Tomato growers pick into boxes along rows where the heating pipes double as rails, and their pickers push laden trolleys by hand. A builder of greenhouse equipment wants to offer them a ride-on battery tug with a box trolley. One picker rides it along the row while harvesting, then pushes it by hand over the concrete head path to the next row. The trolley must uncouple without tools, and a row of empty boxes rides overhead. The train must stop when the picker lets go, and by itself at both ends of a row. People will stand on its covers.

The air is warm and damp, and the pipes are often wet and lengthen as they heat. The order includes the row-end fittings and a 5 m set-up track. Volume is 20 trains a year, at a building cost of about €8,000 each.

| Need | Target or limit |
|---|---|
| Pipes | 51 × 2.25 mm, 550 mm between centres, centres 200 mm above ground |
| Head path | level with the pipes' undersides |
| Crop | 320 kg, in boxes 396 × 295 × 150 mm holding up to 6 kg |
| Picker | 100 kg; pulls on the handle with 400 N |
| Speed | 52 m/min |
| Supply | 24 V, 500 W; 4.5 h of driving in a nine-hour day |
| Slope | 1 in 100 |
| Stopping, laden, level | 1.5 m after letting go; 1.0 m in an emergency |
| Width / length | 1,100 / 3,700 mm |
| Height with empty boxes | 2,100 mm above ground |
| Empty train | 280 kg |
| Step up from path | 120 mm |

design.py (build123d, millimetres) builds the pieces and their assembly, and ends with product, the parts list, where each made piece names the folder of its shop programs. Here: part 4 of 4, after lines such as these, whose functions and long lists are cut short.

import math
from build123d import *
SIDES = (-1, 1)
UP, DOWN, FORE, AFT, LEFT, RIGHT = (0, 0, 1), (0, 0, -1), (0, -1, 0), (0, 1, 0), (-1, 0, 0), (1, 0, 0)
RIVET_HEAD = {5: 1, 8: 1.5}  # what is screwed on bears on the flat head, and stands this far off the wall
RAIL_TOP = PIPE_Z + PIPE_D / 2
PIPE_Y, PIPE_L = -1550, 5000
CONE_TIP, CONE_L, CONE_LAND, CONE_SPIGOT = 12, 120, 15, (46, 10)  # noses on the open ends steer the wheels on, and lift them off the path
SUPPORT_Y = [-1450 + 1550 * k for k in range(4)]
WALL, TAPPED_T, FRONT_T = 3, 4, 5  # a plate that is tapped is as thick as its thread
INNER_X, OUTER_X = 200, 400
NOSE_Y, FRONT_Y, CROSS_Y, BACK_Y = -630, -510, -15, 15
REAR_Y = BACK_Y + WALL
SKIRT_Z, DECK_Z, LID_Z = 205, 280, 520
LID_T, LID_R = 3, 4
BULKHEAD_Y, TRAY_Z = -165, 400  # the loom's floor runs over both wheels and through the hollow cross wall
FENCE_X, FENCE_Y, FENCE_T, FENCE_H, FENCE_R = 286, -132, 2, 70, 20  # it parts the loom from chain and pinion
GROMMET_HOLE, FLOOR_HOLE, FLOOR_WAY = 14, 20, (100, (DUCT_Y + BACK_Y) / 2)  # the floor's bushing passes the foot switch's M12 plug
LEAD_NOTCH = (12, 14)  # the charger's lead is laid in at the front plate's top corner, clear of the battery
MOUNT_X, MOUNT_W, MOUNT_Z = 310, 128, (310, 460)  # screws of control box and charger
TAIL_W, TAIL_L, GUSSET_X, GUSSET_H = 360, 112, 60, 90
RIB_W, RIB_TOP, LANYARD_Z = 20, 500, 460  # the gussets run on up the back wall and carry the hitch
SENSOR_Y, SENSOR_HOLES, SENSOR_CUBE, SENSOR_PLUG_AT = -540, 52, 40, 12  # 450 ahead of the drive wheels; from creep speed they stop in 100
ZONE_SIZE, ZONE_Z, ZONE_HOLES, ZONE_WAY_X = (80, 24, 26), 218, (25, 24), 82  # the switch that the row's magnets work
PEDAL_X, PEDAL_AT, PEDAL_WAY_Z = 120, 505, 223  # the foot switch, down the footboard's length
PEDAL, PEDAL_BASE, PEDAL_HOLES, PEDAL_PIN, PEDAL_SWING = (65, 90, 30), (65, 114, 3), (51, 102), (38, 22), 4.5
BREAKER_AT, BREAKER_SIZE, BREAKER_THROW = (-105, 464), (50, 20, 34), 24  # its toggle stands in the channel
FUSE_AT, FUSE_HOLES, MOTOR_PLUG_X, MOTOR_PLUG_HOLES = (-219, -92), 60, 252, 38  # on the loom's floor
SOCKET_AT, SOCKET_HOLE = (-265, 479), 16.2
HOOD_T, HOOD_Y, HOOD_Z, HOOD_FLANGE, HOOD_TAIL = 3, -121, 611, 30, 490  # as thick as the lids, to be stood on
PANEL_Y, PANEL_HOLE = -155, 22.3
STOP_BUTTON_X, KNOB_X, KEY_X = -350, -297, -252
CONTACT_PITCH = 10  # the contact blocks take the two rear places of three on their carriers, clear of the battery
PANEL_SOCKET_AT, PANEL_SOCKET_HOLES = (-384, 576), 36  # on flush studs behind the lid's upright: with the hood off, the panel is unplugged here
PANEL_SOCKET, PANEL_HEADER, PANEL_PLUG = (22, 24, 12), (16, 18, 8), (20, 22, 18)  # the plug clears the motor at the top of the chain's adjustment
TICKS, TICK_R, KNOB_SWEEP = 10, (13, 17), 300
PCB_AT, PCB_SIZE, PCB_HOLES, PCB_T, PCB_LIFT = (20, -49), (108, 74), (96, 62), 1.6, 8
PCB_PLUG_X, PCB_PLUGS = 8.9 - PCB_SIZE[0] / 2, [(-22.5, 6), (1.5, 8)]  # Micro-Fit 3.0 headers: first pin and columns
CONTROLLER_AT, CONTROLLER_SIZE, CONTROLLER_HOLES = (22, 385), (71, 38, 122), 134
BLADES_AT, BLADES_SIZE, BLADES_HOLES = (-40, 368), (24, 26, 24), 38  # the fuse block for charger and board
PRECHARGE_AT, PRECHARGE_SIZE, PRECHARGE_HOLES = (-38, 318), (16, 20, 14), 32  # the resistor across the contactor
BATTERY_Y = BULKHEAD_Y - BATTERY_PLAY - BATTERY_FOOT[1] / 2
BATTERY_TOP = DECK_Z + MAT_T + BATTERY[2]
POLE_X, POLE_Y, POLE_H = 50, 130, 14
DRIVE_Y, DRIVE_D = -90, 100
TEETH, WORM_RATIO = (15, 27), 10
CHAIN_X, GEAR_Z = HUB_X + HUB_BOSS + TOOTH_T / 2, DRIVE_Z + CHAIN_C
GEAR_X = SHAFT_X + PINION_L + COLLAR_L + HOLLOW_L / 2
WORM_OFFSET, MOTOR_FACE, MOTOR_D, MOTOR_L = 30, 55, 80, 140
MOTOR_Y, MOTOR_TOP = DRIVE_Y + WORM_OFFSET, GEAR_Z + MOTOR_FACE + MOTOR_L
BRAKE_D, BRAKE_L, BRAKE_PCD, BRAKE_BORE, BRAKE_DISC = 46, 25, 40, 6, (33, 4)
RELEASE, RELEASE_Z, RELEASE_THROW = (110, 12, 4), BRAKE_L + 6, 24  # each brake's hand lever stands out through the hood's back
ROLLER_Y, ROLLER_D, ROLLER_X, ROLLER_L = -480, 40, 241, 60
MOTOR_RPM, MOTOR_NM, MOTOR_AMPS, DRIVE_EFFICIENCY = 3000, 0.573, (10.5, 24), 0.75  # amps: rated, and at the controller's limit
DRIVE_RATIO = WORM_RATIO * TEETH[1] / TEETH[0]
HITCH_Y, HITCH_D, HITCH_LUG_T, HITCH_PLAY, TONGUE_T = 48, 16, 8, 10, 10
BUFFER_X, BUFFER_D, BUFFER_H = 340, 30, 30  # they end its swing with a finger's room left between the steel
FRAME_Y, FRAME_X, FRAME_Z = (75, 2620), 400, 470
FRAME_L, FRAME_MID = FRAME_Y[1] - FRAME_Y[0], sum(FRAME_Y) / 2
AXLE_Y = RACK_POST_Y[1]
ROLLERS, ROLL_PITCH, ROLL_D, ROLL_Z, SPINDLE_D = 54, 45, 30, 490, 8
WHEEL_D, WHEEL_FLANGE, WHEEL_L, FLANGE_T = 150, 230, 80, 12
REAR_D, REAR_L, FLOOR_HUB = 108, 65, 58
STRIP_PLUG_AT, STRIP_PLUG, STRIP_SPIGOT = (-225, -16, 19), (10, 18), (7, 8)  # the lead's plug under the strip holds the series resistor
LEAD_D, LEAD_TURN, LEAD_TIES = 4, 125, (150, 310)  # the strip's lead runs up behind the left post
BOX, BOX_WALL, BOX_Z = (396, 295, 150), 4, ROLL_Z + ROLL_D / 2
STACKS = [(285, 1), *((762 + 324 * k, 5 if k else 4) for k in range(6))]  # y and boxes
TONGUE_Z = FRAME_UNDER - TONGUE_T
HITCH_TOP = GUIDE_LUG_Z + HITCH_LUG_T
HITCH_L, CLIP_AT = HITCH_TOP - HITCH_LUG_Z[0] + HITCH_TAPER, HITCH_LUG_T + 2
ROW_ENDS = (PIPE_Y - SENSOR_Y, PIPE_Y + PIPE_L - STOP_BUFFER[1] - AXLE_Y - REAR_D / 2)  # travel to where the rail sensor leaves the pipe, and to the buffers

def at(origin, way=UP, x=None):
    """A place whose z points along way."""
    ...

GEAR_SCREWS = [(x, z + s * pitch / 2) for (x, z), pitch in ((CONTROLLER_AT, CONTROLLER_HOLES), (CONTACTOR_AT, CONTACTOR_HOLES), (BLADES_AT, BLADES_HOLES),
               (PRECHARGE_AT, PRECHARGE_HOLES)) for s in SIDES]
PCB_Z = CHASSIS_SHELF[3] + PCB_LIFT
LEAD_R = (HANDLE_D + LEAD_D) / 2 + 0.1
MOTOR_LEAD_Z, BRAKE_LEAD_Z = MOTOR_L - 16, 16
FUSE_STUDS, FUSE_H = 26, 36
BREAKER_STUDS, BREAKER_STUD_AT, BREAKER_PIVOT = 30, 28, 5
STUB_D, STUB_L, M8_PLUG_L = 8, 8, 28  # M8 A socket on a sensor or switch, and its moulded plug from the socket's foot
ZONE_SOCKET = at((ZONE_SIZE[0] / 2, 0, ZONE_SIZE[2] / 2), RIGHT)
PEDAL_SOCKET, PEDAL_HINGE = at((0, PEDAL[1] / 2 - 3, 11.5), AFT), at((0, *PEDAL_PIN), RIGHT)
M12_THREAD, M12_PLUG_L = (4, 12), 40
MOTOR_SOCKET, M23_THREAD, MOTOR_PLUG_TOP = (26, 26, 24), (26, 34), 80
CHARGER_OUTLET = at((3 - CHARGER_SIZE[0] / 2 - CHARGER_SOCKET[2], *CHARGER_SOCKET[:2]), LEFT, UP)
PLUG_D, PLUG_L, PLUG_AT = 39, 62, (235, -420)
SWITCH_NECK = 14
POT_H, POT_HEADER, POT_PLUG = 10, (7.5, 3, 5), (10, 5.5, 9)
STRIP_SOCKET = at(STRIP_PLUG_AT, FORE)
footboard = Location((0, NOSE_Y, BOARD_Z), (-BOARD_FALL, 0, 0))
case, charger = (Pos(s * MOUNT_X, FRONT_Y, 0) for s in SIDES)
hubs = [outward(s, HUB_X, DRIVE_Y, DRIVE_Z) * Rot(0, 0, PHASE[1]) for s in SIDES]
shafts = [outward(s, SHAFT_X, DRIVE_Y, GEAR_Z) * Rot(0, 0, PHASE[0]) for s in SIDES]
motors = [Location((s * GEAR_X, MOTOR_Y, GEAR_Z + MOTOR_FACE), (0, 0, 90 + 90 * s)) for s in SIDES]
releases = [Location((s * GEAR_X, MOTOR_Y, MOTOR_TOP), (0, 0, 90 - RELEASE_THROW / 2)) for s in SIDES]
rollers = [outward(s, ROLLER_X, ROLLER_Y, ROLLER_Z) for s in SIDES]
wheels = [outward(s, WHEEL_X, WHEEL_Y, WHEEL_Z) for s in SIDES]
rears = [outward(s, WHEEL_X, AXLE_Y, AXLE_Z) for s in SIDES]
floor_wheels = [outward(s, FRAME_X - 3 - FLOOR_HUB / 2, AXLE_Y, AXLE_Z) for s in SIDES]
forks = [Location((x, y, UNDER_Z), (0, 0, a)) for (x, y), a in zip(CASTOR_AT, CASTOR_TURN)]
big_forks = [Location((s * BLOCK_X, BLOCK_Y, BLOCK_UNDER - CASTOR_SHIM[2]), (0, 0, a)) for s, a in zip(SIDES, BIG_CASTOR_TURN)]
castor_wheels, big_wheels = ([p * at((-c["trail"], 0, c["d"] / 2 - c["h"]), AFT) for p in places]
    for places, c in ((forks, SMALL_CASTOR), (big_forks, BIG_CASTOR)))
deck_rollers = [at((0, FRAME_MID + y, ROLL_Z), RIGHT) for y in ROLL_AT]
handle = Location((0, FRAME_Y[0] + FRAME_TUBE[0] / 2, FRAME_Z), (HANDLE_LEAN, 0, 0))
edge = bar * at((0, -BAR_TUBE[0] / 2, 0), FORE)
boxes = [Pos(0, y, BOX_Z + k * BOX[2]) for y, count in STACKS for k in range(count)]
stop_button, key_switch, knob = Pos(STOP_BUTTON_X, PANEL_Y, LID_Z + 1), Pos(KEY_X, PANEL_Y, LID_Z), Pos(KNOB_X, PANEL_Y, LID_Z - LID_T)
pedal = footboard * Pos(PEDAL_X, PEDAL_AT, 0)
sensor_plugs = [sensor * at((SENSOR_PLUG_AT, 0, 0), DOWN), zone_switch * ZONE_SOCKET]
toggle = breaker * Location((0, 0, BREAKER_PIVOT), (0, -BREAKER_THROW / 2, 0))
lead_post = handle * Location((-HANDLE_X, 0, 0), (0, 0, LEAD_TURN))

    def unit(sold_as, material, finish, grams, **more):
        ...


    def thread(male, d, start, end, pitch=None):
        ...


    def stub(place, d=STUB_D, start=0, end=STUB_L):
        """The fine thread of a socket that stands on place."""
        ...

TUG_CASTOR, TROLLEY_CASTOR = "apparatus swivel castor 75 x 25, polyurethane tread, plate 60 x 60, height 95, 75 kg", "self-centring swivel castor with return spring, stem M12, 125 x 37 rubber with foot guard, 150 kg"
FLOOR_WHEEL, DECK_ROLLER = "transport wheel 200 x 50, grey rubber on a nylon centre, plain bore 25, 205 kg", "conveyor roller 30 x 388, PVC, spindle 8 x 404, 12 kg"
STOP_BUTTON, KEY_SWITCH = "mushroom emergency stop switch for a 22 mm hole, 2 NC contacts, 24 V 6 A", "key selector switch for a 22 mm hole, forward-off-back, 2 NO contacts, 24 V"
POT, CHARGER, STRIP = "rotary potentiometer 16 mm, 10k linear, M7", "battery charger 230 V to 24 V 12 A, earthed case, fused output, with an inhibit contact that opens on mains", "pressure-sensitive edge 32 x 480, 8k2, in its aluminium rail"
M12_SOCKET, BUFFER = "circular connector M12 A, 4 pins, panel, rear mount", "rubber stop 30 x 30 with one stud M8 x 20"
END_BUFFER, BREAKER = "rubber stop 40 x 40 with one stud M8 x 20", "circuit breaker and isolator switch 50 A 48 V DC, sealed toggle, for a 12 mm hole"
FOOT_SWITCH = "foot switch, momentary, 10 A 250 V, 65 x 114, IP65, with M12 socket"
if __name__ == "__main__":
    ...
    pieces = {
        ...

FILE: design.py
        "Trolley castor wheel": unit(TROLLEY_CASTOR, "PP", "black plastic", 110),
        "Trolley castor tread": unit(TROLLEY_CASTOR, "rubber", "#5f7f78 plastic", 200),
        "Floor wheel centre": unit(FLOOR_WHEEL, "pa6", "white nylon", 420),
        "Floor wheel tread": unit(FLOOR_WHEEL, "rubber", "#555853 plastic", 716),
        "Deck roller": unit(DECK_ROLLER, "PVC", "#6f7686 plastic", 103),
        "Roller spindle": unit(DECK_ROLLER, "steel", "zinc steel", 160),
        "Battery": unit("AGM lead battery 12 V 120 Ah, 330 x 171 x 220, M8 poles", "lead in ABS", "#303236 plastic", 33000),
        "Breaker": unit(BREAKER, "bakelite", "black plastic", 110, threads=[stub(Location(), 12, 0, 8)]),
        "Breaker toggle": unit(BREAKER, "pa6", "red plastic", 1),
        "Breaker nut": unit(BREAKER, "brass", "nickel", 3, threads=[thread(False, 12, (0, 0, 0), (0, 0, 3), 1)]),
        "Fuse block": unit("blade fuse block 32 V with a feed stud and through terminals, fuses 15 A and 3 A", "pa6", "black plastic", 25),
        "Fuse": unit("MIDI fuse 50 A 32 V in its holder", "pa6", "black plastic", 60),
        "Motor controller": unit("two-channel regenerative DC motor controller 24 V 2 x 35 A, each limited to 24 A, with I2t cut-back, "
                                 "closed-loop speed from encoders and a serial port", "aluminium", "#2d4f8f paint", 320),
        "Precharge resistor": unit("aluminium-housed resistor 100 ohm 10 W", "aluminium", "#c8a040 paint", 14),
        "Contactor": unit("contactor 80 A, coil 24 V 5 W", "bakelite", "black plastic", 200),
        "Rail sensor": unit("inductive sensor 40 x 40, range 20 mm, 24 V NPN", "PBT", "#e07818 plastic", 110, threads=[stub(at((SENSOR_PLUG_AT, 0, 0), DOWN))]),
        "Zone switch": unit("bistable magnetic switch, two tracks 60 apart, range 25 mm, 24 V, with M8 socket", "PBT", "black plastic", 90, threads=[stub(ZONE_SOCKET)]),
        "Foot switch base": unit(FOOT_SWITCH, "ABS", "black plastic", 99, threads=[stub(PEDAL_SOCKET, 12, *M12_THREAD)]),
        "Foot switch pedal": unit(FOOT_SWITCH, "ABS", "grey plastic", 30),
        "Pedal plug": unit("moulded cable plug M12 A, 4 pins, straight, 4 A", "TPU", "black plastic", 16, threads=[thread(False, 12, *[(0, 0, z) for z in M12_THREAD], 1)]),
        "Sensor plug": unit("moulded cable plug M8 A, 4 pins, straight, 30 V 3 A", "TPU", "black plastic", 6, threads=[thread(False, STUB_D, (0, 0, 2), (0, 0, STUB_L), 1)]),
        "Charger frame": unit(CHARGER, "aluminium", "aluminium", 600, threads=[stub(CHARGER_OUTLET, 12, 3, 12)]),
        "Charger body": unit(CHARGER, "aluminium", "#4fa4f0 paint", 1300),
        "Charger plug": unit("circular power plug M12 L, 4 pins 16 A, angled", "pa6", "black plastic", 24, threads=[thread(False, 12, (0, 0, 4), (0, 0, 12), 1)]),
        "Mains plug": unit("moulded Schuko plug 230 V 10 A on the charger's cord, 3 x 1 mm2", "pvc", "black plastic", 150),
        "Signal socket": unit(M12_SOCKET, "brass", "nickel", 20,
            threads=[thread(True, 16, (0, 0, 3), (0, 0, -WALL), 1.5), thread(True, 12, (0, 0, 12), (0, 0, 3), 1)]),
        "Signal socket nut": unit(M12_SOCKET, "brass", "nickel", 3, threads=[thread(False, 16, (0, 0, 0), (0, 0, 3), 1.5)]),
        "Signal plug": unit("circular cable plug M12 A, 4 pins, angled", "pa6", "black plastic", 22, threads=[thread(False, 12, (0, 0, 4), (0, 0, 12), 1)]),
        "Stop legend": unit("emergency stop legend disc 60 mm", "ABS", "yellow plastic", 3),
        "Stop button body": unit(STOP_BUTTON, "pa6", "yellow plastic", 14, threads=[thread(True, 22, (0, 0, -SWITCH_NECK), (0, 0, 0), 1.5)]),
        "Stop button head": unit(STOP_BUTTON, "pa6", "red plastic", 14),
        "Stop button nut": unit(STOP_BUTTON, "pa6", "grey plastic", 4, threads=[thread(False, 22, (0, 0, -6), (0, 0, 0), 1.5)]),
        "Stop button contacts": unit(STOP_BUTTON, "pa6", "grey plastic", 28),
        "Key switch body": unit(KEY_SWITCH, "pa6", "black plastic", 12, threads=[thread(True, 22, (0, 0, -SWITCH_NECK), (0, 0, 0), 1.5)]),
        "Key switch lock": unit(KEY_SWITCH, "zinc alloy", "black plastic", 24),
        "Key switch nut": unit(KEY_SWITCH, "pa6", "grey plastic", 4, threads=[thread(False, 22, (0, 0, -6), (0, 0, 0), 1.5)]),
        "Key switch contacts": unit(KEY_SWITCH, "pa6", "grey plastic", 28),
        "Potentiometer body": unit(POT, "steel", "zinc steel", 7, threads=[thread(True, 7, (0, 0, 7), (0, 0, 0), 0.75)]),
        "Potentiometer shaft": unit(POT, "aluminium", "aluminium", 2),
        "Potentiometer nut": unit(POT, "brass", "nickel", 1, threads=[thread(False, 7, (0, 0, 0), (0, 0, 2.5), 0.75)]),
        "Potentiometer plug": unit("keyed crimp plug, 3 pins, pitch 2.5", "pa66", "white nylon", 0.4),
        "Panel socket": unit("keyed sealed crimp socket, 12 pins 5 A, on its flange", "pa66", "black plastic", 11),
        "Panel plug": unit("keyed sealed crimp plug, 12 pins 5 A, latching, angled", "pa66", "grey plastic", 7),
        "Speed knob": unit("push-on pointer knob 22 mm, for a knurled 6 mm shaft", "ABS", "black plastic", 6),
        "Strip rail": unit(STRIP, "aluminium", "aluminium", 140),
        "Strip rubber": unit(STRIP, "rubber EPDM", "#45444c plastic", 260),
        "Strip resistor": unit("moulded lead plug for a pressure-sensitive edge, with a 1k2 resistor in series", "TPU", "white plastic", 3),
        "Tomato box": unit("cardboard tomato box 400 x 300 x 150 with stacking tabs", "card", "#c4a473 paint", 350, prop=True),
        "Tomatoes": unit("tomatoes, 5 kg", "fruit", "#ee3b22 plastic", 5000, prop=True),
    }

    # ------------------------------------------------------------ order of assembly
    def some(name, *numbers):
        return [f"{name}-{n}" for n in numbers]

    def every(name, count):
        return some(name, *range(1, count + 1))

    def share(name, n, each):
        """The copies of side n, where each side has several."""
        return some(name, *range((n - 1) * each + 1, n * each + 1))

    def put(names, way=None, travel=0):
        names = [names] if isinstance(names, str) else names
        return {"put": names, "from": tuple(way), "travel": travel} if way else {"put": names}

    def group(name, steps, way, travel):
        return [{"group": name, "steps": steps}, put("@" + name, way, travel)]

    def bearing(kind, k):
        return [f"{kind} bearing inner ring-{k}", f"{kind} bearing outer ring-{k}"]

    def copies_in(steps):
        return [name for step in steps for name in (copies_in(step["steps"]) if "steps" in step else step["put"]) if name[0] != "@"]

    HANDS = [(1, "left", LEFT, RIGHT), (2, "right", RIGHT, LEFT)]  # copy, name, outboard, inboard
    GEARMOTOR_PARTS = ("Gearbox housing", "Worm wheel", "Motor stator", "Motor rotor", "Encoder magnet", "Encoder board", "Brake body", "Brake disc", "Brake lever")
    INNER_WALLS = ["Inner wall-1", "Breaker wall-1"]
    CASTOR_PARTS = ("fork", "wheel", "tread")
    handle_up, handle_aft, board_up, board_aft = ((place * Pos(way)).position - place.position for place in (handle, footboard) for way in (UP, AFT))

    track_steps = [put([*every("Support foot", 4), *every("Rail stay", 2)]), put(every("Support post", 8), UP, 30),
                   put(every("Pipe", 2), UP, 60), put(every("End stop", 2), AFT, 30), put(every("Pipe nose", 2), FORE, 30),
                   put(every("Row marker", 2), DOWN, 30), put(every("Marker nut", 2), UP, 20), put(every("Row magnet", 2), UP, 20),
                   *[put([f"Stop buffer plate-{n}", f"Stop buffer rubber-{n}"], FORE, 30) for n in (1, 2)]]

    tug_steps = [put("Back wall-1"), put(INNER_WALLS, FORE, 30)]
    for n, hand, out, inward in HANDS:
        tug_steps += [put(f"Deck-{n}", out, 220), put(f"Bulkhead-{n}", UP, 250), put(f"Battery kerb-{n}", UP, 250), put(f"Apron-{n}", DOWN, 80),
                      put(f"{hand.title()} front plate-1", UP, 250), put(f"Outer wall-{n}", out, 30)]
    tug_steps += [put("Loom floor-1", UP, 130), put(every("Loom fence", 2), UP, 130), put("Cross wall-1", UP, 330), put("Footboard-1", FORE, 640),
                  put(every("Stiffener", 2), DOWN, 80), put("Tail plate-1", AFT, 30), put(every("Gusset", 2), AFT, 130), put(every("Hitch lug", 3), AFT, 130),
                  put([*every("Battery lug", 4), *every("Duct lug", 2)], UP, 40),
                  put(some("Cover nut", 2, 3), LEFT, 20), put(some("Cover nut", 1, 4), RIGHT, 20), put([*some("Cover nut", 5, 6), *every("Zone switch nut", 2)], AFT, 20),
                  {"put": ["Scupper trim-1"], "path": [(0, 0, -6), (0, -25, 0), (0, 0, 330)]}, put("Grommet-1", AFT, 20), put("Floor grommet-1", UP, 130)]
    for n, hand, out, inward in HANDS:
        inner, outer = 2 * n - 1, 2 * n
        wheel = [put(f"Drive hub-{n}"), put(f"Drive tyre-{n}", out, 80), put(bearing("Wheel", inner), inward, 30), put(f"Drive sleeve-{n}", out, 80),
                 put(bearing("Wheel", outer), out, 30),
                 put(f"Wheel sprocket-{n}", out, 20), put(share("Sprocket screw", n, 4), out, 20), put(f"Drive axle-{n}", out, 130)]
        roller = [put(f"Front roller-{n}"), put(bearing("Roller", inner), inward, 20), put(f"Roller sleeve-{n}", out, 70),
                  put(bearing("Roller", outer), out, 20), put(f"Roller axle-{n}", out, 120)]
        key_way = (shafts[n - 1] * Pos(RIGHT)).position - shafts[n - 1].position
        shaft = [put(f"Output shaft-{n}"), put([f"Sprocket key-{n}", f"Gearbox key-{n}"], key_way, 15), put(f"Gearbox sprocket-{n}", inward, 35),
                 put(f"Sprocket set screw-{n}", key_way, 20)]
        gearmotor = [put([f"{part}-{n}" for part in GEARMOTOR_PARTS]), *group(f"{hand} shaft", shaft, inward, 80), put(f"Shaft washer-{n}", out, 20),
                     put(f"Shaft screw-{n}", out, 20),
                     put(f"Motor bracket-{n}", out, 90), put(share("Gearbox screw", n, 4), out, 20)]
        tug_steps += [*group(f"{hand} wheel", wheel, DOWN, 160), *group(f"{hand} roller", roller, DOWN, 100)]
        for *names, rise in (("Drive spacer", "Axle washer", "Spacer bolt", 260), ("Roller spacer", "Roller washer", "Spacer screw", -80)):
            tug_steps += [{"put": [f"{name}-{k}"], "path": [tuple(45 * Vector(inward)), (0, 0, rise)]} for name, k in zip(names, (n, inner, n))]
        tug_steps += [put([f"Axle washer-{outer}", f"Roller washer-{outer}"], out, 20), put([f"Axle bolt-{n}", f"Roller screw-{n}"], out, 30)]
        tug_steps += [*group(f"{hand} gearmotor", gearmotor, UP, 220), {"put": [f"Chain-{n}"], "in_place": "opened"}]
    tug_steps += [put(every("Bracket washer", 8), AFT, 20), put(every("Bracket bolt", 8), AFT, 25),
                  put([*every("Chain guard", 2), *every("Wheel guard", 2)], DOWN, 70), put(every("Guard screw", 8), AFT, 20)]
    tug_steps += [put([f"Tug castor {part}-{k}" for part in ("plate", *CASTOR_PARTS)], DOWN, 100) for k in (1, 2, 3, 4)]
    control_box = [put("Control chassis-1"), put(every("Board spacer", 4), UP, 20), put("Control board-1", UP, 20), put(every("Board screw", 4), UP, 25)]
    panel = [put("Left lid-1"), put(share("Clinch nut", 1, 2), DOWN, 10), put(every("Panel stud", 2), FORE, 20), put("Panel socket-1", AFT, 35),
             put(every("Panel socket nut", 2), AFT, 35), put("Pole shield-1", DOWN, 60), put("Stop legend-1", UP, 100),
             put(["Stop button body-1", "Stop button head-1"], UP, 110), put(["Key switch body-1", "Key switch lock-1"], UP, 110),
             put(["Stop button nut-1", "Key switch nut-1"], DOWN, 60), put(["Stop button contacts-1", "Key switch contacts-1"], DOWN, 60),
             put(["Potentiometer body-1", "Potentiometer shaft-1"], DOWN, 70),
             put("Potentiometer nut-1", UP, 100), put("Speed knob-1", UP, 100), put("Potentiometer plug-1", DOWN, 60)]
    tug_steps += [
        put(some("Castor screw", *range(1, 17, 2)), DOWN, 110),
        *[{"put": some("Castor screw", *range(first, 17, 4)), "path": [(0, 0, -10), (45 * s, 0, 0), (0, 0, -110)]} for s, first in zip(SIDES, (2, 4))],
        put("Rail sensor-1", DOWN, 80), put(every("Sensor screw", 2), DOWN, 80), put("Sensor plug-1", UP, 250),
        put("Zone switch-1", DOWN, 60), put(every("Zone switch screw", 2), AFT, 130), {"put": ["Sensor plug-2"], "path": [(10, 0, 0), (0, 0, -60)]},
        put(["Foot switch base-1", "Foot switch pedal-1"], UP, 330), put(every("Foot switch screw", 4), board_up, 330), put(every("Foot switch nut", 4), -board_up, 40),
        {"put": ["Pedal plug-1"], "path": [tuple(12 * board_aft), (0, 0, 330)]},
        {"put": ["Signal socket-1"], "path": [(0, -20, 0), (0, 0, 80)]}, put("Signal socket nut-1", AFT, 30),
        put([*every("Motor socket", 2), "Fuse-1"], UP, 220), put(every("Shelf screw", 6), UP, 220),
        {"put": ["Breaker-1", "Breaker toggle-1"], "path": [(32, 0, 0), (0, 0, 150)]}, {"put": ["Breaker nut-1"], "path": [(-30, 0, 0), (0, 0, 80)]},
        put("Cover gasket-1", FORE, 130), *group("control box", control_box, FORE, 140), put(every("Chassis screw", 4), FORE, 130),
        put(["Motor controller-1", "Contactor-1", "Fuse block-1", "Precharge resistor-1"], FORE, 130), put(every("Controller screw", len(GEAR_SCREWS)), FORE, 130),
        {"put": ["Edge trim-1"], "path": [(-6, 0, 0), (0, -140, 0)]}, put("Lead grommet-1", UP, 30),
        {"put": every("Loom tie", 3), "in_place": "tied"}, put(every("Motor plug", 2), UP, 190), put("Duct cover-1", UP, 20), put(every("Duct screw", 2), UP, 20),
        *group("control cover", [put("Control cover-1"), {"put": ["Lamp window-1"], "path": [(0, 0, -5), (0, 80, 0)]}], FORE, 130),
        put("Cover screw-1", LEFT, 20), put("Cover screw-2", RIGHT, 20),
        put(["Charger frame-1", "Charger body-1"], FORE, 130), put(every("Charger screw", 4), FORE, 130), put("Charger plug-1", LEFT, 30),
        put(every("Battery mat", 2), UP, 250), put(every("Battery", 2), UP, 250),
        *[step for n, hand, _, _ in HANDS for step in group(f"{hand} battery bar", [put(f"Battery bar-{n}"), put(f"Battery pad-{n}", DOWN, 20)], UP, 40)],
        put(every("Battery screw", 4), UP, 40),
        *group("left lid", panel, UP, 130), *group("right lid", [put("Right lid-1"), put(share("Clinch nut", 2, 2), DOWN, 10), put("Pole shield-2", DOWN, 60)], UP, 130),
        {"put": ["Panel plug-1"], "path": [(0, 10, 0), (-60, 0, 0)]},
        put(some("Lid screw", 2, 3), LEFT, 20), put(some("Lid screw", 1, 4), RIGHT, 20), {"put": every("Hood", 2), "path": [(0, 35, 0), (0, 0, 130)]},
        put(every("Hood top screw", 4), UP, 20), put(every("Hood back screw", 2), AFT, 20),
        put("Tug sign-1", UP, 50), put("Mains plug-1", UP, 100), put("Signal plug-1", AFT, 30)]

    trolley_steps = [put("Side rail-1"), put(every("Cross tube", 4), RIGHT, 30), put("Side rail-2", RIGHT, 30), put("End tube-1", FORE, 50),
                     put("End tube-2", AFT, 50), put(every("Deck rail", 2), UP, 30), put(every("Deck tie", 2), DOWN, 60),
                     put(every("Roller comb", 2), UP, 50), put([*every("Box stop", 2), *every("Rack post", 2)], UP, 50), put("Rear handle-1", UP, 50),
                     put(every("Handle post", 2), UP, 80), put(every("Rack arm", 2), RIGHT, 30),
                     put([*every("Front leg", 4), *every("Rear leg", 2), *every("Guide leg", 2), *every("Castor block", 2), *every("Rear pad", 2), "Tongue-1"],
                         DOWN, 30), put("Wheel cheek-1", LEFT, 30), put("Wheel cheek-2", RIGHT, 30),
                     put(some("Leg bush", 1, 3), RIGHT, 50), put(some("Leg bush", 2, 4), LEFT, 50),
                     put("Tie bar-1", DOWN, 30), put(every("Tie screw", 2), DOWN, 25), put(every("Buffer nut", 2), FORE, 25)]
    for n, hand, out, inward in HANDS:
        trolley_steps.append(put([f"Buffer plate-{n}", f"Buffer rubber-{n}"], FORE, 30))
        for name, between, k, spacer in (("Flanged wheel", "Front sleeve", 2 * n + 3, n), ("Rear roller", "Rear sleeve", 2 * n + 7, n + 2)):
            hub = [put(f"Wheel hub-{n}", inward, 90), put(f"Wheel circlip-{n}", out, 20)] if name == "Flanged wheel" else []
            wheel = [put(f"{name}-{n}"), *hub, put(bearing("Wheel", k), inward, 30), put(f"{between}-{n}", out, 90), put(bearing("Wheel", k + 1), out, 30)]
            trolley_steps += [*group(f"{hand} {name.lower()}", wheel, DOWN, 260), put(f"Wheel spacer-{spacer}", out, 120)]
        trolley_steps += [put([f"Floor wheel centre-{n}", f"Floor wheel tread-{n}"], DOWN, 220), put(share("Floor wheel washer", n, 2), DOWN, 140),
                          put(f"Floor wheel bush-{n}", out, 80), put([f"Front pin-{n}", f"Rear pin-{n}"], out, 230),
                          put(some("Pin washer", n, n + 2), inward, 20), put(some("Pin bolt", n, n + 2), inward, 30),
                          put(f"Castor shim-{n}", DOWN, 170), put([f"Trolley castor {part}-{n}" for part in ("stem", *CASTOR_PARTS)], DOWN, 170),
                          {"put": [f"Castor nut-{n}"], "path": [(0, 0, 25), (0, -160, 0)]},
                          put(share("Box stop plug", n, 2), out, 20)]
    control_bar = [put("Control bar-1"), put(every("Bar socket", 2), -handle_up, 20), put("Bar plug-1", LEFT, 20), put("Bar plug-2", RIGHT, 20),
                   put("Strip rail-1", -handle_aft, 20),
                   put(every("Strip screw", 3), -handle_aft, 25), put("Strip rubber-1", RIGHT, 490), put("Strip resistor-1", -handle_up, 30)]
    rack = [put(every("Rack rail", 2)), put("Rack end-1", FORE, 60), put("Rack end-2", AFT, 60), put(every("Rack lug", 4), DOWN, 20)]
    trolley_steps += [put([*some("Deck rail plug", 1, 2), *every("Block plug", 2)], FORE, 160), put(some("Deck rail plug", 3, 4), AFT, 20),
                      put(every("Post plug", 2), UP, 20), put(every("Arm plug", 2), RIGHT, 20),
                      *[{"put": share("Pad plug", n, 2), "path": [(0, 15 * way, 0), (0, 0, -260)]} for n, way in enumerate(SIDES, 1)],
                      *[{"put": [f"Block plug-{n + 2}"], "path": [(0, 15, 0), tuple(150 * Vector(out))]} for n, _, out, _ in HANDS],
                      *[{"put": [f"Deck roller-{k}", f"Roller spindle-{k}"], "from": UP, "travel": 60} for k in range(1, ROLLERS + 1)],
                      *group("control bar", control_bar, handle_up, 60), put(every("Socket set screw", 2), handle_aft, 20),
                      {"put": every("Cable tie", 2), "in_place": "tied"},
                      put(every("Rack sleeve", 4), AFT, 40), *group("rack", rack, UP, 60), put(every("Rack bolt", 4), FORE, 60),
                      put(every("Rack nut", 4), AFT, 30), put("Rack sign-1", FORE, 20)]
    load_steps = [step for k in range(1, len(boxes) + 1) for step in group(f"box {k}", [put(f"Tomato box-{k}"), put(f"Tomatoes-{k}", UP, 160)], UP, 60)]
    order = [*track_steps, *group("trolley", trolley_steps, UP, 200), {"group": "tug", "steps": tug_steps},
             {"put": ["@tug"], "path": [(0, -160, 0), (0, 0, 200)]},
             put("Hitch pin-1", UP, 160), put("R-clip-1", LEFT, 70), *load_steps]

    # ------------------------------------------------------------ joins
    def join(how, first, *others):
        return [[first, other, how] for other in others]

    joins = [*join("weld", "Back wall-1", "Loom floor-1", "Tail plate-1", *every("Gusset", 2), *every("Hitch lug", 3)),
             *[pair for n in (1, 2) for pair in join("weld", f"Gusset-{n}", "Tail plate-1", *every("Hitch lug", 3))],
             *join("weld", "Cross wall-1", *every("Duct lug", 2)),
             *join("weld", "Footboard-1", "Cross wall-1", *every("Stiffener", 2)), *join("weld", "End tube-1", "Tongue-1", *every("Handle post", 2)),
             *join("weld", "Control bar-1", *every("Bar socket", 2)),
             *join("weld", "Deck rail-1", *every("Rack post", 2)), *join("press", "Control bar-1", *every("Bar plug", 2)),
             *join("press", "Speed knob-1", "Potentiometer shaft-1"), *join("press", "Potentiometer plug-1", "Potentiometer body-1"),
             *join("press", "Left lid-1", *every("Panel stud", 2)), *join("press", "Panel plug-1", "Panel socket-1"),
             *join("press", "Strip resistor-1", "Strip rubber-1"),
             *join("glue", "Tug sign-1", "Right lid-1"), *join("glue", "Rack sign-1", "Rack end-1"),  # double-sided tape
             *join("glue", "Lamp window-1", "Control cover-1"), *join("rests", "Mains plug-1", "Right lid-1"),
             *join("glue", "Left front plate-1", "Edge trim-1", "Cover gasket-1"), *join("glue", "Right front plate-1", "Lead grommet-1"),
             *join("tie", "Handle post-1", *every("Cable tie", 2)),
             *join("crimp", "End tube-1", *every("Buffer nut", 2)), *join("crimp", "Back wall-1", *some("Cover nut", 5, 6), *every("Zone switch nut", 2)),
             *join("glue", "Cross wall-1", "Scupper trim-1"), *join("snap", "Back wall-1", "Grommet-1"), *join("snap", "Loom floor-1", "Floor grommet-1")]
    for n, hand, out, inward in HANDS:
        walls_of = [INNER_WALLS[n - 1], f"Outer wall-{n}"]
        joins += [*join("weld", f"Pipe-{n}", f"End stop-{n}", f"Pipe nose-{n}", f"Rail stay-{n}", *every("Row marker", 2)),
                  *join("rests", f"Pipe-{n}", *some("Support post", *range(n, 9, 2))), *join("crimp", f"Row marker-{n}", f"Marker nut-{n}"),
                  *[[f"Support foot-{k + 1}", f"Support post-{2 * k + n}", "weld"] for k in range(len(SUPPORT_Y))],
                  *[pair for wall in walls_of for pair in join("weld", wall, "Back wall-1", f"Deck-{n}", f"Apron-{n}", f"{hand.title()} front plate-1",
                      "Loom floor-1")], *join("weld", "Loom floor-1", f"Bulkhead-{n}", f"Loom fence-{n}"),
                  *join("weld", walls_of[0], "Cross wall-1", "Footboard-1", *every("Stiffener", 2), f"Battery lug-{n + 1}"),
                  *join("weld", f"Outer wall-{n}", f"Battery lug-{3 * n - 2}"),
                  *join("weld", f"Deck-{n}", f"Bulkhead-{n}", f"Battery kerb-{n}", f"Apron-{n}", f"{hand.title()} front plate-1"),
                  *join("glue", f"{hand.title()} lid-1", f"Pole shield-{n}"), *join("glue", f"Battery bar-{n}", f"Battery pad-{n}"),
                  *join("glue", f"Deck-{n}", f"Battery mat-{n}"), *join("rests", f"Battery-{n}", f"Battery mat-{n}"),
                  *[[wall, nut, "crimp"] for wall, nut in zip(walls_of, share("Cover nut", n, 2))],
                  *join("press", f"{hand.title()} lid-1", *share("Clinch nut", n, 2)), *join("glue", f"Drive tyre-{n}", f"Drive hub-{n}"),
                  *join("press", f"Drive hub-{n}", *share("Wheel bearing outer ring", n, 2)),
                  *join("press", f"Front roller-{n}", *share("Roller bearing outer ring", n, 2)),
                  *join("press", f"Wheel hub-{n}", f"Flanged wheel-{n}", *share("Wheel bearing outer ring", n + 2, 2)),
                  *join("press", f"Rear roller-{n}", *share("Wheel bearing outer ring", n + 4, 2)),
                  *join("weld", f"Side rail-{n}", *every("End tube", 2), *every("Cross tube", 4), f"Wheel cheek-{n}", f"Castor block-{n}", f"Rear pad-{n}"),
                  *join("weld", f"Deck rail-{n}", *every("End tube", 2), *every("Cross tube", 3), f"Roller comb-{n}", *every("Box stop", 2), "Rear handle-1",
                      *every("Deck tie", 2)),
                  *join("weld", f"Leg bush-{n}", f"Front leg-{2 * n - 1}"), *join("weld", f"Leg bush-{n + 2}", f"Rear leg-{n}"),
                  *join("weld", "Cross tube-1", *share("Front leg", n, 2)), *join("weld", "Cross tube-3", f"Rear leg-{n}", f"Guide leg-{n}"),
                  *join("weld", f"Rack post-{n}", f"Cross tube-{n + 1}", f"Rack arm-{n}"),
                  *join("weld", f"Rack rail-{n}", *every("Rack end", 2), *some("Rack lug", n, n + 2)),
                  *join("press", f"Deck rail-{n}", *some("Deck rail plug", n, n + 2)), *join("press", f"Box stop-{n}", *some("Box stop plug", n, n + 2)),
                  *join("press", f"Rack post-{n}", f"Post plug-{n}"), *join("press", f"Rack arm-{n}", f"Arm plug-{n}"),
                  *join("press", f"Castor block-{n}", *some("Block plug", n, n + 2)), *join("press", f"Rear pad-{n}", *some("Pad plug", n, n + 2)),
                  *[[spindle_name, f"Roller comb-{n}", "rests"] for spindle_name in every("Roller spindle", ROLLERS)]]

    for k, place in enumerate(boxes, 1):
        under = [f"Tomato box-{k - 1}"] if place.position.Z > BOX_Z + 1 else []
        joins += [*join("rests", f"Tomatoes-{k}", f"Tomato box-{k}"), *join("rests", f"Tomato box-{k}", *under)]

    # ------------------------------------------------------------ what moves
    # On the pipes all castors and floor wheels hang 4.5 to 5 clear of the concrete path, which is level with the pipes' undersides, so the tyres
    # keep their grip. At the open end, with its brakes let off, the train rolls down the noses onto them and is pushed; the trolley's castors land
    # beyond the noses, and only there have they and the hitch room to swing. The path is left out
    # Once a trolley castor hangs free, its spring swings it outboard and keeps it there, away from the pipe; its stem is clocked so before the nut is
    # tightened. On the floor its load overcomes the spring, and it swivels all round.
    TRAVEL = (PIPE_Y - CONE_L - AXLE_Y - 110, ROW_ENDS[1])
    OFF_RAILS, HITCH_SWING = {"travel": TRAVEL[0]}, round(math.degrees((FRAME_Y[0] - RIVET_HEAD[8] - BUFFER_H - REAR_Y) / (BUFFER_X + BUFFER_D / 2)), 2)
    moving, couples, drives = {}, [], []
    joints = [{"name": "travel", "type": "slide", "on": "track", "moves": "tug", "at": (0, DRIVE_Y, RAIL_TOP), "axis": AFT, "range": TRAVEL, "lifts_off": True,
                  "comes_out": True},
              {"name": "hitch", "type": "hinge", "on": "tug", "moves": "trolley", "at": (0, HITCH_Y, TONGUE_Z), "axis": UP,
                  "range": (-HITCH_SWING, HITCH_SWING), "after": OFF_RAILS, "slack": True}]

    def hinge(name, on, parts, place, axis, **more):
        moving[name] = parts
        joints.append({"name": name, "type": "hinge", "on": on, "moves": name, "at": tuple(place.position), "axis": tuple(axis), **more})

    def castor(name, on, kind, k, fork, wheel, **more):
        hinge(f"{name} swivel", on, [f"{kind} castor fork-{k}"], fork, UP, **more)
        hinge(f"{name} wheel", f"{name} swivel", [f"{kind} castor wheel-{k}", f"{kind} castor tread-{k}"], wheel, wheel.z_axis.direction)

    WHEEL_NM, WHEEL_SPEED = MOTOR_NM * DRIVE_RATIO * DRIVE_EFFICIENCY, 6 * MOTOR_RPM / DRIVE_RATIO
    for n, hand, out, inward in HANDS:
        i = n - 1
        hinge(f"{hand} wheel", "tug", [f"Drive hub-{n}", f"Drive tyre-{n}", f"Wheel sprocket-{n}", *share("Sprocket screw", n, 4),
                  *share("Wheel bearing outer ring", n, 2)], hubs[i], LEFT)
        hinge(f"{hand} shaft", "tug", [f"{part}-{n}" for part in ("Output shaft", "Worm wheel", "Sprocket key", "Gearbox key", "Gearbox sprocket",
                  "Sprocket set screw", "Shaft washer", "Shaft screw")], shafts[i], LEFT)
        hinge(f"{hand} rotor", "tug", [f"Motor rotor-{n}", f"Encoder magnet-{n}", f"Brake disc-{n}"], motors[i], UP)
        hinge(f"{hand} brake release", "tug", [f"Brake lever-{n}"], releases[i], UP, range=(0, RELEASE_THROW), holds_by=[f"Brake lever-{n}", f"Brake body-{n}"])
        hinge(f"{hand} front roller", "tug", [f"Front roller-{n}", *share("Roller bearing outer ring", n, 2)], rollers[i], LEFT)
        hinge(f"{hand} flanged wheel", "trolley", [f"Flanged wheel-{n}", f"Wheel hub-{n}", f"Wheel circlip-{n}",
                  *share("Wheel bearing outer ring", n + 2, 2)], wheels[i], LEFT)
        hinge(f"{hand} rear roller", "trolley", [f"Rear roller-{n}", *share("Wheel bearing outer ring", n + 4, 2)], rears[i], LEFT)
        hinge(f"{hand} floor wheel", "trolley", [f"Floor wheel centre-{n}", f"Floor wheel tread-{n}"], floor_wheels[i], LEFT)
        castor(f"{hand} front castor", "tug", "Tug", n, forks[i], castor_wheels[i])
        castor(f"{hand} tail castor", "tug", "Tug", n + 2, forks[i + 2], castor_wheels[i + 2])
        castor(f"{hand} trolley castor", "trolley", "Trolley", n, big_forks[i], big_wheels[i], after=OFF_RAILS,
               holds_by=[f"Trolley castor fork-{n}", f"Trolley castor stem-{n}"])
        drives.append({"joint": f"{hand} wheel", "by": [f"Motor stator-{n}", f"Motor rotor-{n}"], "rated": round(WHEEL_NM, 1),
                       "peak": round(WHEEL_NM * MOTOR_AMPS[1] / MOTOR_AMPS[0], 1), "speed": round(WHEEL_SPEED), "brake": True})
        couples += [{"follows": f"{hand} shaft", "drive": f"{hand} wheel", "between": [f"Gearbox sprocket-{n}", f"Wheel sprocket-{n}"], "belt": f"Chain-{n}"},
                    {"follows": f"{hand} rotor", "drive": f"{hand} shaft", "ratio": WORM_RATIO, "between": [f"Motor rotor-{n}", f"Worm wheel-{n}"],
                        "unit": True},
                    {"follows": f"{hand} wheel", "drive": "travel", "ratio": round(360 / math.pi / DRIVE_D, 3), "between": [f"Pipe-{n}", f"Drive tyre-{n}"],
                        "friction": True}]
    for k, place in enumerate(deck_rollers, 1):
        hinge(f"deck roller {k}", "trolley", [f"Deck roller-{k}"], place, RIGHT)
    hinge("key", "tug", ["Key switch lock-1"], key_switch, UP, range=(-45, 45))
    hinge("speed knob", "tug", ["Potentiometer shaft-1", "Speed knob-1"], knob, UP, range=(-KNOB_SWEEP / 2, KNOB_SWEEP / 2))
    hinge("pedal", "tug", ["Foot switch pedal-1"], pedal * PEDAL_HINGE, RIGHT, range=(0, PEDAL_SWING))
    hinge("isolator", "tug", ["Breaker toggle-1"], toggle, DOWN, range=(0, BREAKER_THROW))
    moving["stop button"] = ["Stop button head-1"]
    joints.append({"name": "stop button", "type": "slide", "on": "tug", "moves": "stop button", "at": tuple(stop_button.position), "axis": DOWN,
                      "range": (0, 5)})
    for k, (y, _) in enumerate(STACKS, 1):
        moving[f"stack {k}"] = [f"{name}-{i}" for i, place in enumerate(boxes, 1) if place.position.Y == y for name in ("Tomato box", "Tomatoes")]
        joints.append({"name": f"stack {k}", "type": "slide", "on": "trolley", "moves": f"stack {k}", "at": (0, y, BOX_Z), "axis": UP, "range": (0, 100),
                          "loose": True})
    turning = {name for parts in moving.values() for name in parts}
    bodies = {"track": copies_in(track_steps), "tug": [name for name in copies_in(tug_steps) if name not in turning] + ["Hitch pin-1", "R-clip-1"],
              "trolley": [name for name in copies_in(trolley_steps) if name not in turning], **moving}

    # ------------------------------------------------------------ cables
    def cable(d, colour, *corners, on=("tug", "tug")):
        """Straight runs joined by bends of just over three diameters; on: the bodies of its first corner and of the rest."""
        points = [Vector(p) for p in corners]
        ways = [(b - a).normalized() for a, b in zip(points, points[1:])]
        through = [(points[0], ways[0])]
        for p, a, b in zip(points[1:], ways, ways[1:]):
            back = 3.2 * d * math.tan(math.radians(a.get_angle(b)) / 2)
            through += [(p - a * back, a), (p + b * back, b)]
        through.append((points[-1], ways[-1]))
        return {"d": d, "finish": f"{colour} rubber", "through": [[on[k > 2], [round(v, 1) for v in p], [round(v, 3) for v in way]]
                    for k, (p, way) in enumerate(through)]}

    # The loom is made on the bench. It leaves the control box as a flat upright band, rises beside the left battery, is tied along the fence, and
    # crosses in the duct. The plugs of foot switch and zone switch drop through the floor's bushing and out of the duct's open bottom
    LOOM = {"left motor": 8, "left brake": 4, "right motor": 8, "right brake": 4, "minus": 6, "charger": 7, "zone": 4, "pedal": 4, "strip": 4, "knob": 4,
            "key": 5, "stop": 5, "plus": 6}  # diameters, from the bottom up
    LEVEL = {name: TRAY_Z + 9 + sum(d + 0.5 for d in list(LOOM.values())[:k]) + LOOM[name] / 2 for k, name in enumerate(LOOM)}
    GAP_X, RISE, BAND_X, BAND_Y, HEAVY_Y, LIGHT_Y = -391, 84, FENCE_X - FENCE_T - 4.5, FENCE_Y - FENCE_T - 4.5, 8.5, -1.5
    POLES_Y, POLES_Z, LINK_Z, STUD_X = BATTERY_Y + POLE_Y, BATTERY_TOP + POLE_H / 2, BREAKER_AT[1] + 17, INNER_X + BREAKER_STUD_AT
    CONTROLLER_X, BOARD_X, PLUG_Z = CONTROLLER_AT[0] - MOUNT_X - CONTROLLER_SIZE[0] / 2, PCB_AT[0] - MOUNT_X - PCB_SIZE[0] / 2, PCB_Z + 4
    BLADES_X = [BLADES_AT[0] - MOUNT_X + s * BLADES_SIZE[0] / 2 for s in SIDES]
    PRECHARGE_X = [PRECHARGE_AT[0] - MOUNT_X + s * PRECHARGE_SIZE[0] / 2 for s in SIDES]
    GLAND_X, GLAND_Z, BRAKE_Z, SOCKET_Y = GEAR_X - MOTOR_D / 2 - 10, GEAR_Z + MOTOR_FACE + MOTOR_LEAD_Z, MOTOR_TOP + BRAKE_LEAD_Z, MOTOR_SOCKET[1] / 2
    rail_plug, zone_plug = ((p * Pos(0, 0, M8_PLUG_L)).position for p in sensor_plugs)
    strip_way, strip_plug = ((edge * STRIP_SOCKET * Pos(0, 0, STRIP_PLUG[1] + k)).position for k in (20, 0))
    PANEL_X, PANEL_Z, BEHIND_Y, CONTACTS_Y = *PANEL_SOCKET_AT, HOOD_Y + LID_T + 9, PANEL_Y + 1.5 * CONTACT_PITCH
    pedal_plug = (pedal * PEDAL_SOCKET * Pos(0, 0, M12_PLUG_L)).position
    charger_plug, lead_way = (charger * CHARGER_OUTLET * Pos(0, 24, 25)).position, (INNER_X + WALL + LEAD_NOTCH[0] / 2, LID_Z - LID_T - LEAD_NOTCH[1] / 2)

    def at_board(plug, column, out, row=0):
        """Into a column of the power plug (0) or the signal plug (1), from x = out."""
        y, z = FRONT_Y + PCB_AT[1] + PCB_PLUGS[plug][0] + 3 * column, PLUG_Z + 3 * row
        return (out, y, z), (BOARD_X, y, z)

    def beside(name):
        return (GAP_X, -480, LEVEL[name] - RISE), (GAP_X, -200, LEVEL[name])

    def from_unit(name, x, y):
        z = LEVEL[name] - RISE
        return (x, y, z), (GAP_X, y, z), *beside(name)

    def from_board(name, plug, column, riser):
        z = LEVEL[name] - RISE
        return *at_board(plug, column, (-384, -372)[plug], column % 2)[::-1], (GAP_X + 3, riser, z), (GAP_X, -520, z), *beside(name)

    def band(name, x, y):
        """Across the front of the fence to x, and aft to y."""
        return [(u, v, LEVEL[name]) for u, v in ((GAP_X, BAND_Y), (x, BAND_Y), (x, y))]

    def to_right_socket(name, like):
        return (*band(name, -BAND_X, HEAVY_Y), (-100, HEAVY_Y, LEVEL[name]),
                *[(x, y, LEVEL[like]) for x, y in ((50, HEAVY_Y), (MOTOR_PLUG_X, HEAVY_Y), (MOTOR_PLUG_X, MOTOR_Y + SOCKET_Y))])

    def down_the_duct(name, off, x, z):
        return *band(name, -BAND_X, LIGHT_Y), (FLOOR_WAY[0] + off, LIGHT_Y, LEVEL[name]), (FLOOR_WAY[0] + off, LIGHT_Y, 300), (x, 1.5, 260), (x, 1.5, z)

    def to_panel_plug(name, off):
        """Over the fence and up; the riser hangs free, so that the plug can be drawn."""
        x, y, z = PANEL_X + off, HOOD_Y + LID_T + PANEL_SOCKET[2] + PANEL_PLUG[2] / 2, LEVEL[name] + 14
        return (GAP_X, -165, z), (x, y, z), (x, y, PANEL_Z - PANEL_PLUG[1] / 2)

    def to_panel_socket(x, z, off):
        """Under the lid, then up and along the back of its upright."""
        return (x, BEHIND_Y, z), (x, BEHIND_Y, PANEL_Z + off), (PANEL_X + PANEL_SOCKET[0] / 2, BEHIND_Y, PANEL_Z + off)

    def hank(turns, x, y, z):
        """The spare cord, wound flat on charger and lid."""
        return [(u, v + 7 * k * way, z - 8 * k - drop) for k in range(turns) for u, v, way, drop in ((x[1], y[0], 1, 0), (x[1], y[1], -1, 0), (x[0], y[1], -1, 4), (x[0], y[0] + 8, 1, 8))]

    # Supply rails
    #   24 V traction, 50 A, 6 mm2: two batteries in series. Their link has the fuse at the left one and the breaker at the right one, so every
    #     circuit passes both, and the breaker's toggle in the channel isolates all. Plus goes on to fuse block, contactor and controller.
    #   24 V control, 3 A from the fuse block, 0.75 mm2, then the board's own 2 A. 5 V, 0.1 A: the board's regulator.
    #   230 V, 2 A: mains cord to the charger, whose case it earths; the charger gives 24 V, 12 A to the fuse block's 15 A; 2.5 mm2.
    # Motors: a channel of the controller each, 24 A peak, cut back to the rated 10.5 A after 10 s and shut off on a stall; 2 x 2.5 mm2.
    # Encoders: 5 V from the controller, and two channels back, on four screened cores in each motor's cable. The controller holds the speed that it
    #   is told, 0.87 m/s at most whatever the load and the charge, and brakes by the motors.
    # Controller: its logic hangs on the 24 V control rail, and 100 ohms across the contactor keep its capacitors charged. A serial link brings it
    #   the speed and takes back distance, speed and volts; either side stops the tug if the other falls silent.
    # Brakes, 0.3 A each, and the contactor's coil, 0.2 A: fed through the stop button, which drops them at once. The button's second contact goes to
    #   the board and the controller's enable. Each has a low-side switch on the board, with a zener for a quick drop.
    # Board inputs: foot switch, handle strip, key switch, speed knob, rail sensor, both tracks of the zone switch, the charger's inhibit, and whether
    #   each brake's coil is in circuit. A broken lead reads as stop, or as creep.
    # Handle strip: 1k2 in series in the lead's plug at the strip, and 8k2 at its far end. Against the board's 8k2 it gives 2.7 V let go and 0.64 to
    #   0.73 V pressed; a crushed lead (0 V) or a cut one (5 V) is a fault.
    # It drives only while the foot switch is down and the strip is pressed, each having been let go since the last start. It gathers
    #   speed at 0.1 m/s2 at most, which leaves grip on wet pipes. Let go, the motors slow it
    #   at 0.35 m/s2, in 2.5 s at most; the brakes close at rest, and the contactor opens without current. A timer on the board cuts their common
    #   return about 4 s after the foot has lifted, whatever the processor does.
    # Row ends: the distance is counted from where the rail sensor finds the pipe, against the row's length, which is learnt at creep speed. Count and
    #   magnet check each other, and the first of them slows the tug to 0.2 m/s, which takes 1030 of the 1700 left. If they differ by 200, or the
    #   count is lost, it only creeps and the buzzer sounds. It halts 50 short of the buffers, or where the rail sensor loses the pipe, and at the latest
    #   1750 past the open end's magnet; a fresh press
    #   creeps on from there.
    # It won't start at low battery, on mains, or with a brake let off. With both levers over, the train is pushed by hand.
    cables = [
        cable(6, "red", (-362, POLES_Y, POLES_Z), (GAP_X, POLES_Y, POLES_Z), (GAP_X, -240, POLES_Z), (GAP_X, -290, 456), beside("plus")[0],
            (GAP_X, -538, LEVEL["plus"] - RISE), (BLADES_X[0], -533, 377)),  # battery plus to the fuse block's stud
        cable(6, "red", (-356, -538, 372), (-359, -560, 372), (-359, -560, 427)),  # on to the contactor
        cable(6, "red", (-341, -560, 427), (-341, -560, 400), (CONTROLLER_X, -545, 384)),  # contactor to controller
        cable(6, "black", *from_unit("minus", CONTROLLER_X, -547), *band("minus", -BAND_X, HEAVY_Y),
            *[(x, y, LEVEL["minus"]) for x, y in ((BAND_X, HEAVY_Y), (BAND_X, BAND_Y), (350, BAND_Y))], (350, BAND_Y, POLES_Z), (350, POLES_Y + 12, POLES_Z)),  # battery minus
        cable(6, "blue", (-240, POLES_Y + 7, POLES_Z), (FUSE_AT[0], -180, POLES_Z), *[(FUSE_AT[0], FUSE_AT[1] - FUSE_STUDS / 2, z) for z in (POLES_Z, TRAY_Z + FUSE_H)]),  # left battery to fuse
        cable(6, "blue", *[(FUSE_AT[0], FUSE_AT[1] + FUSE_STUDS / 2, z) for z in (TRAY_Z + FUSE_H, LINK_Z)], (FUSE_AT[0], LIGHT_Y, LINK_Z), (STUD_X, LIGHT_Y, LINK_Z),
            (STUD_X, BREAKER_AT[0] + 20, LINK_Z)),  # fuse to breaker
        cable(6, "blue", (STUD_X, BREAKER_AT[0] - 20, LINK_Z), (STUD_X, -136, LINK_Z), (230, -158, POLES_Z), (242, POLES_Y + 9, POLES_Z)),  # breaker to right battery
        cable(8, "black", *from_unit("left motor", CONTROLLER_X, -540), *band("left motor", -MOTOR_PLUG_X, MOTOR_Y - SOCKET_Y)),  # left motor and encoder
        cable(8, "black", *from_unit("right motor", CONTROLLER_X, -540), *to_right_socket("right motor", "left motor")),  # right motor and encoder
        cable(4, "grey", *from_board("left brake", 0, 4, -592), *band("left brake", -MOTOR_PLUG_X, MOTOR_Y - SOCKET_Y)),  # left brake
        cable(4, "grey", *from_board("right brake", 0, 5, -586), *to_right_socket("right brake", "left brake")),  # right brake
        *[cable(9, "black", (s * GLAND_X, MOTOR_Y, GLAND_Z), *[(s * MOTOR_PLUG_X, MOTOR_Y, z) for z in (GLAND_Z, TRAY_Z + MOTOR_PLUG_TOP)]) for s in SIDES],  # motor, encoder and brake to their plug
        *[cable(3, "grey", *[(s * (GEAR_X - r), MOTOR_Y, z) for r, z in ((BRAKE_D / 2, BRAKE_Z), (34, BRAKE_Z), (34, MOTOR_TOP))]) for s in SIDES],  # brake into its motor's end shield
        *[cable(2, "grey", *[(p * Pos(r, 0, z)).position for r, z in ((18, MOTOR_LEAD_Z + 2), (26.5, MOTOR_LEAD_Z - 1))]) for p in motors],  # encoder to its motor's gland
        cable(5, "grey", *from_board("stop", 0, 1, -550), *to_panel_plug("stop", -6)),  # stop button, to the panel's plug
        cable(5, "grey", *from_board("key", 1, 4, -556), *to_panel_plug("key", 0)),  # key switch, likewise
        cable(4, "grey", *from_board("knob", 1, 3, -562), *to_panel_plug("knob", 6)),  # speed knob, likewise
        cable(5, "grey", (STOP_BUTTON_X + 5, CONTACTS_Y, 492), *to_panel_socket(STOP_BUTTON_X + 5, 492, -6)),  # on the lid: stop button to the socket
        cable(5, "grey", (KEY_X, CONTACTS_Y, 492), *to_panel_socket(KEY_X, 492, 6)),  # on the lid: key switch
        cable(4, "grey", (KNOB_X, PANEL_Y, LID_Z - LID_T - POT_H - POT_PLUG[2]), (KNOB_X, PANEL_Y, 483), *to_panel_socket(KNOB_X, 483, 0)),  # on the lid: speed knob
        cable(4, "white", *from_board("strip", 1, 2, -568), *band("strip", -BAND_X, -46), (SOCKET_AT[0], -18, SOCKET_AT[1]), (SOCKET_AT[0], 6, SOCKET_AT[1])),  # to the strip's socket
        cable(LEAD_D, "white", (SOCKET_AT[0], 43, SOCKET_AT[1] + 24), (SOCKET_AT[0], 43, 555),
            *[(lead_post * Pos(LEAD_R, 0, z)).position for z in (LEAD_TIES[0] - 30, LEAD_TIES[1] + 20)], (-222, 66, 818), strip_way, strip_plug, on=("tug", "trolley")),  # plug to the strip's resistor
        cable(3, "black", (230, 8, 862), (230, 14, 825), (215, 58, 830), (215, 58, 867), on=("trolley", "trolley")),  # the strip's end resistor
        cable(4, "black", *from_board("pedal", 0, 2, -574), *down_the_duct("pedal", 2.5, PEDAL_X, PEDAL_WAY_Z), pedal_plug),  # foot switch
        cable(4, "black", *from_board("zone", 1, 1, -580), *down_the_duct("zone", -2.5, ZONE_WAY_X, ZONE_Z), (ZONE_WAY_X, zone_plug.Y, ZONE_Z), zone_plug),  # zone switch
        cable(4, "black", rail_plug, (rail_plug.X, rail_plug.Y, 316), (-372, -592, 316), (-374, -580, 460), *at_board(1, 0, -366)),  # rail sensor
        cable(7, "black", *from_unit("charger", BLADES_X[0], -535), *band("charger", -BAND_X, HEAVY_Y),
            *[(x, y, LEVEL["charger"]) for x, y in ((216, HEAVY_Y), (216, -70), (208.5, -150))], (208.5, -360, 488), (lead_way[0], -470, lead_way[1]),
            (lead_way[0], -518, lead_way[1]), charger_plug + Vector(0, 8, 0), charger_plug),  # charger: plus, minus and inhibit
        cable(4, "black", (BLADES_X[1], -530, 361), (CONTROLLER_X, -530, 361)),  # charger minus on to the controller's
        cable(2.5, "yellow", (BLADES_X[1], -525, 375), (-328, -525, 375), (-328, -525, 474), (-354, -530, 474), *at_board(1, 5, -356, 1)),  # inhibit on to the board
        cable(2.5, "red", (BLADES_X[1], -533, 375), (-328, -533, 375), (-328, -533, 462), (-328, -578, 474), (-356, -581, 474), *at_board(0, 0, -358)),  # board plus
        cable(2.5, "black", (-318, -540, 446), (-318, -540, 460), (-362, -585, 466), *at_board(0, 0, -364, 1)),  # board minus
        cable(4, "grey", (-360, -545, 455), (-360, -545, 470), *at_board(0, 3, -362)),  # contactor coil
        cable(4, "grey", (-310, -534, 446), (-310, -534, 468), (-364, -536, 468), *at_board(1, 7, -364, 1)),  # serial link, enable and logic supply
        cable(2.5, "red", (BLADES_X[0], -521, 362), (-372, -521, 362), (-372, -521, PRECHARGE_AT[1]), (PRECHARGE_X[0], -521, PRECHARGE_AT[1])),  # 3 A fuse to precharge resistor
        cable(2.5, "red", (PRECHARGE_X[1], -521, PRECHARGE_AT[1]), (CONTROLLER_X, -521, 334)),  # on to the controller's plus
        cable(7, "black", (PLUG_AT[0], PLUG_AT[1] - PLUG_L, 539.5), (PLUG_AT[0], -550, 539.5), *hank(2, (262, 308), (-550, -425), 539.5), (376, -545, 523.5),
            (376, -550, 400), (396, -532, 315), (367.5, -532, 315)),  # mains cord
        cable(1.5, "grey", (-7, HITCH_Y, HITCH_TOP + 16), (-80, 52, 500), (-95, 45, 410), *[(-GUSSET_X + x, REAR_Y + RIB_W / 2, LANYARD_Z) for x in (-15, 15)], (-42, 52, 442),
            (-35, 56, HITCH_TOP - CLIP_AT)),  # lanyard from the hitch pin through a gusset to its clip
    ]

    def drive_to(y, seconds):
        idle = {f"{hand} {name}": round(360 * y / math.pi / d) for _, hand, _, _ in HANDS
                for name, d in (("front roller", ROLLER_D), ("flanged wheel", WHEEL_D), ("rear roller", REAR_D))}
        return {"move": {"travel": y, **idle}, "seconds": seconds}

    product = {
        "name": "Pipe-rail tug with tomato trolley", "yearly": 20, "pieces": pieces, "bodies": bodies, "joins": joins, "joints": joints, "couples": couples,
        "drives": drives, "cables": cables, "order": order,
        "stops": [{"joint": "travel", "at": TRAVEL[1], "between": ["Rear roller-1", "Stop buffer rubber-1"]},
            *[{"joint": "hitch", "at": s * HITCH_SWING, "between": [f"Buffer rubber-{n}", "Back wall-1"]} for n, s in zip((2, 1), SIDES)]],
        "tools": [{"on": "Cross tube-2", "at": (0, FRAME_MID, BOX_Z), "payload_kg": 320}],
        "carries": [{"on": ["Footboard-1"], "newtons": 1000}, {"on": ["Right lid-1"], "newtons": 1000}, {"on": every("Deck roller", ROLLERS), "newtons": 3200}],
        "show": [{"move": {"key": 45, "speed knob": -90, "pedal": PEDAL_SWING}, "seconds": 0.8}, drive_to(1250, 2.4), {"move": {"key": -45}, "seconds": 0.4},
            drive_to(-850, 3.6), {"move": {"key": 45}, "seconds": 0.4}, drive_to(0, 1.5), {"move": {"pedal": 0, "stop button": 5}, "seconds": 0.3}],
        "spec": {"grams": 256000, "volts": 24, "watts": 500, "run_hours": 4.5,
                 # the drives' peak pull, doubled for the jerk in the hitch; a rider who pulls on the handle
                 "loads": [{"on": "Hitch lug-1", "newtons": 1400, "way": AFT}, {"on": "Control bar-1", "newtons": 400, "way": FORE}]},
    }
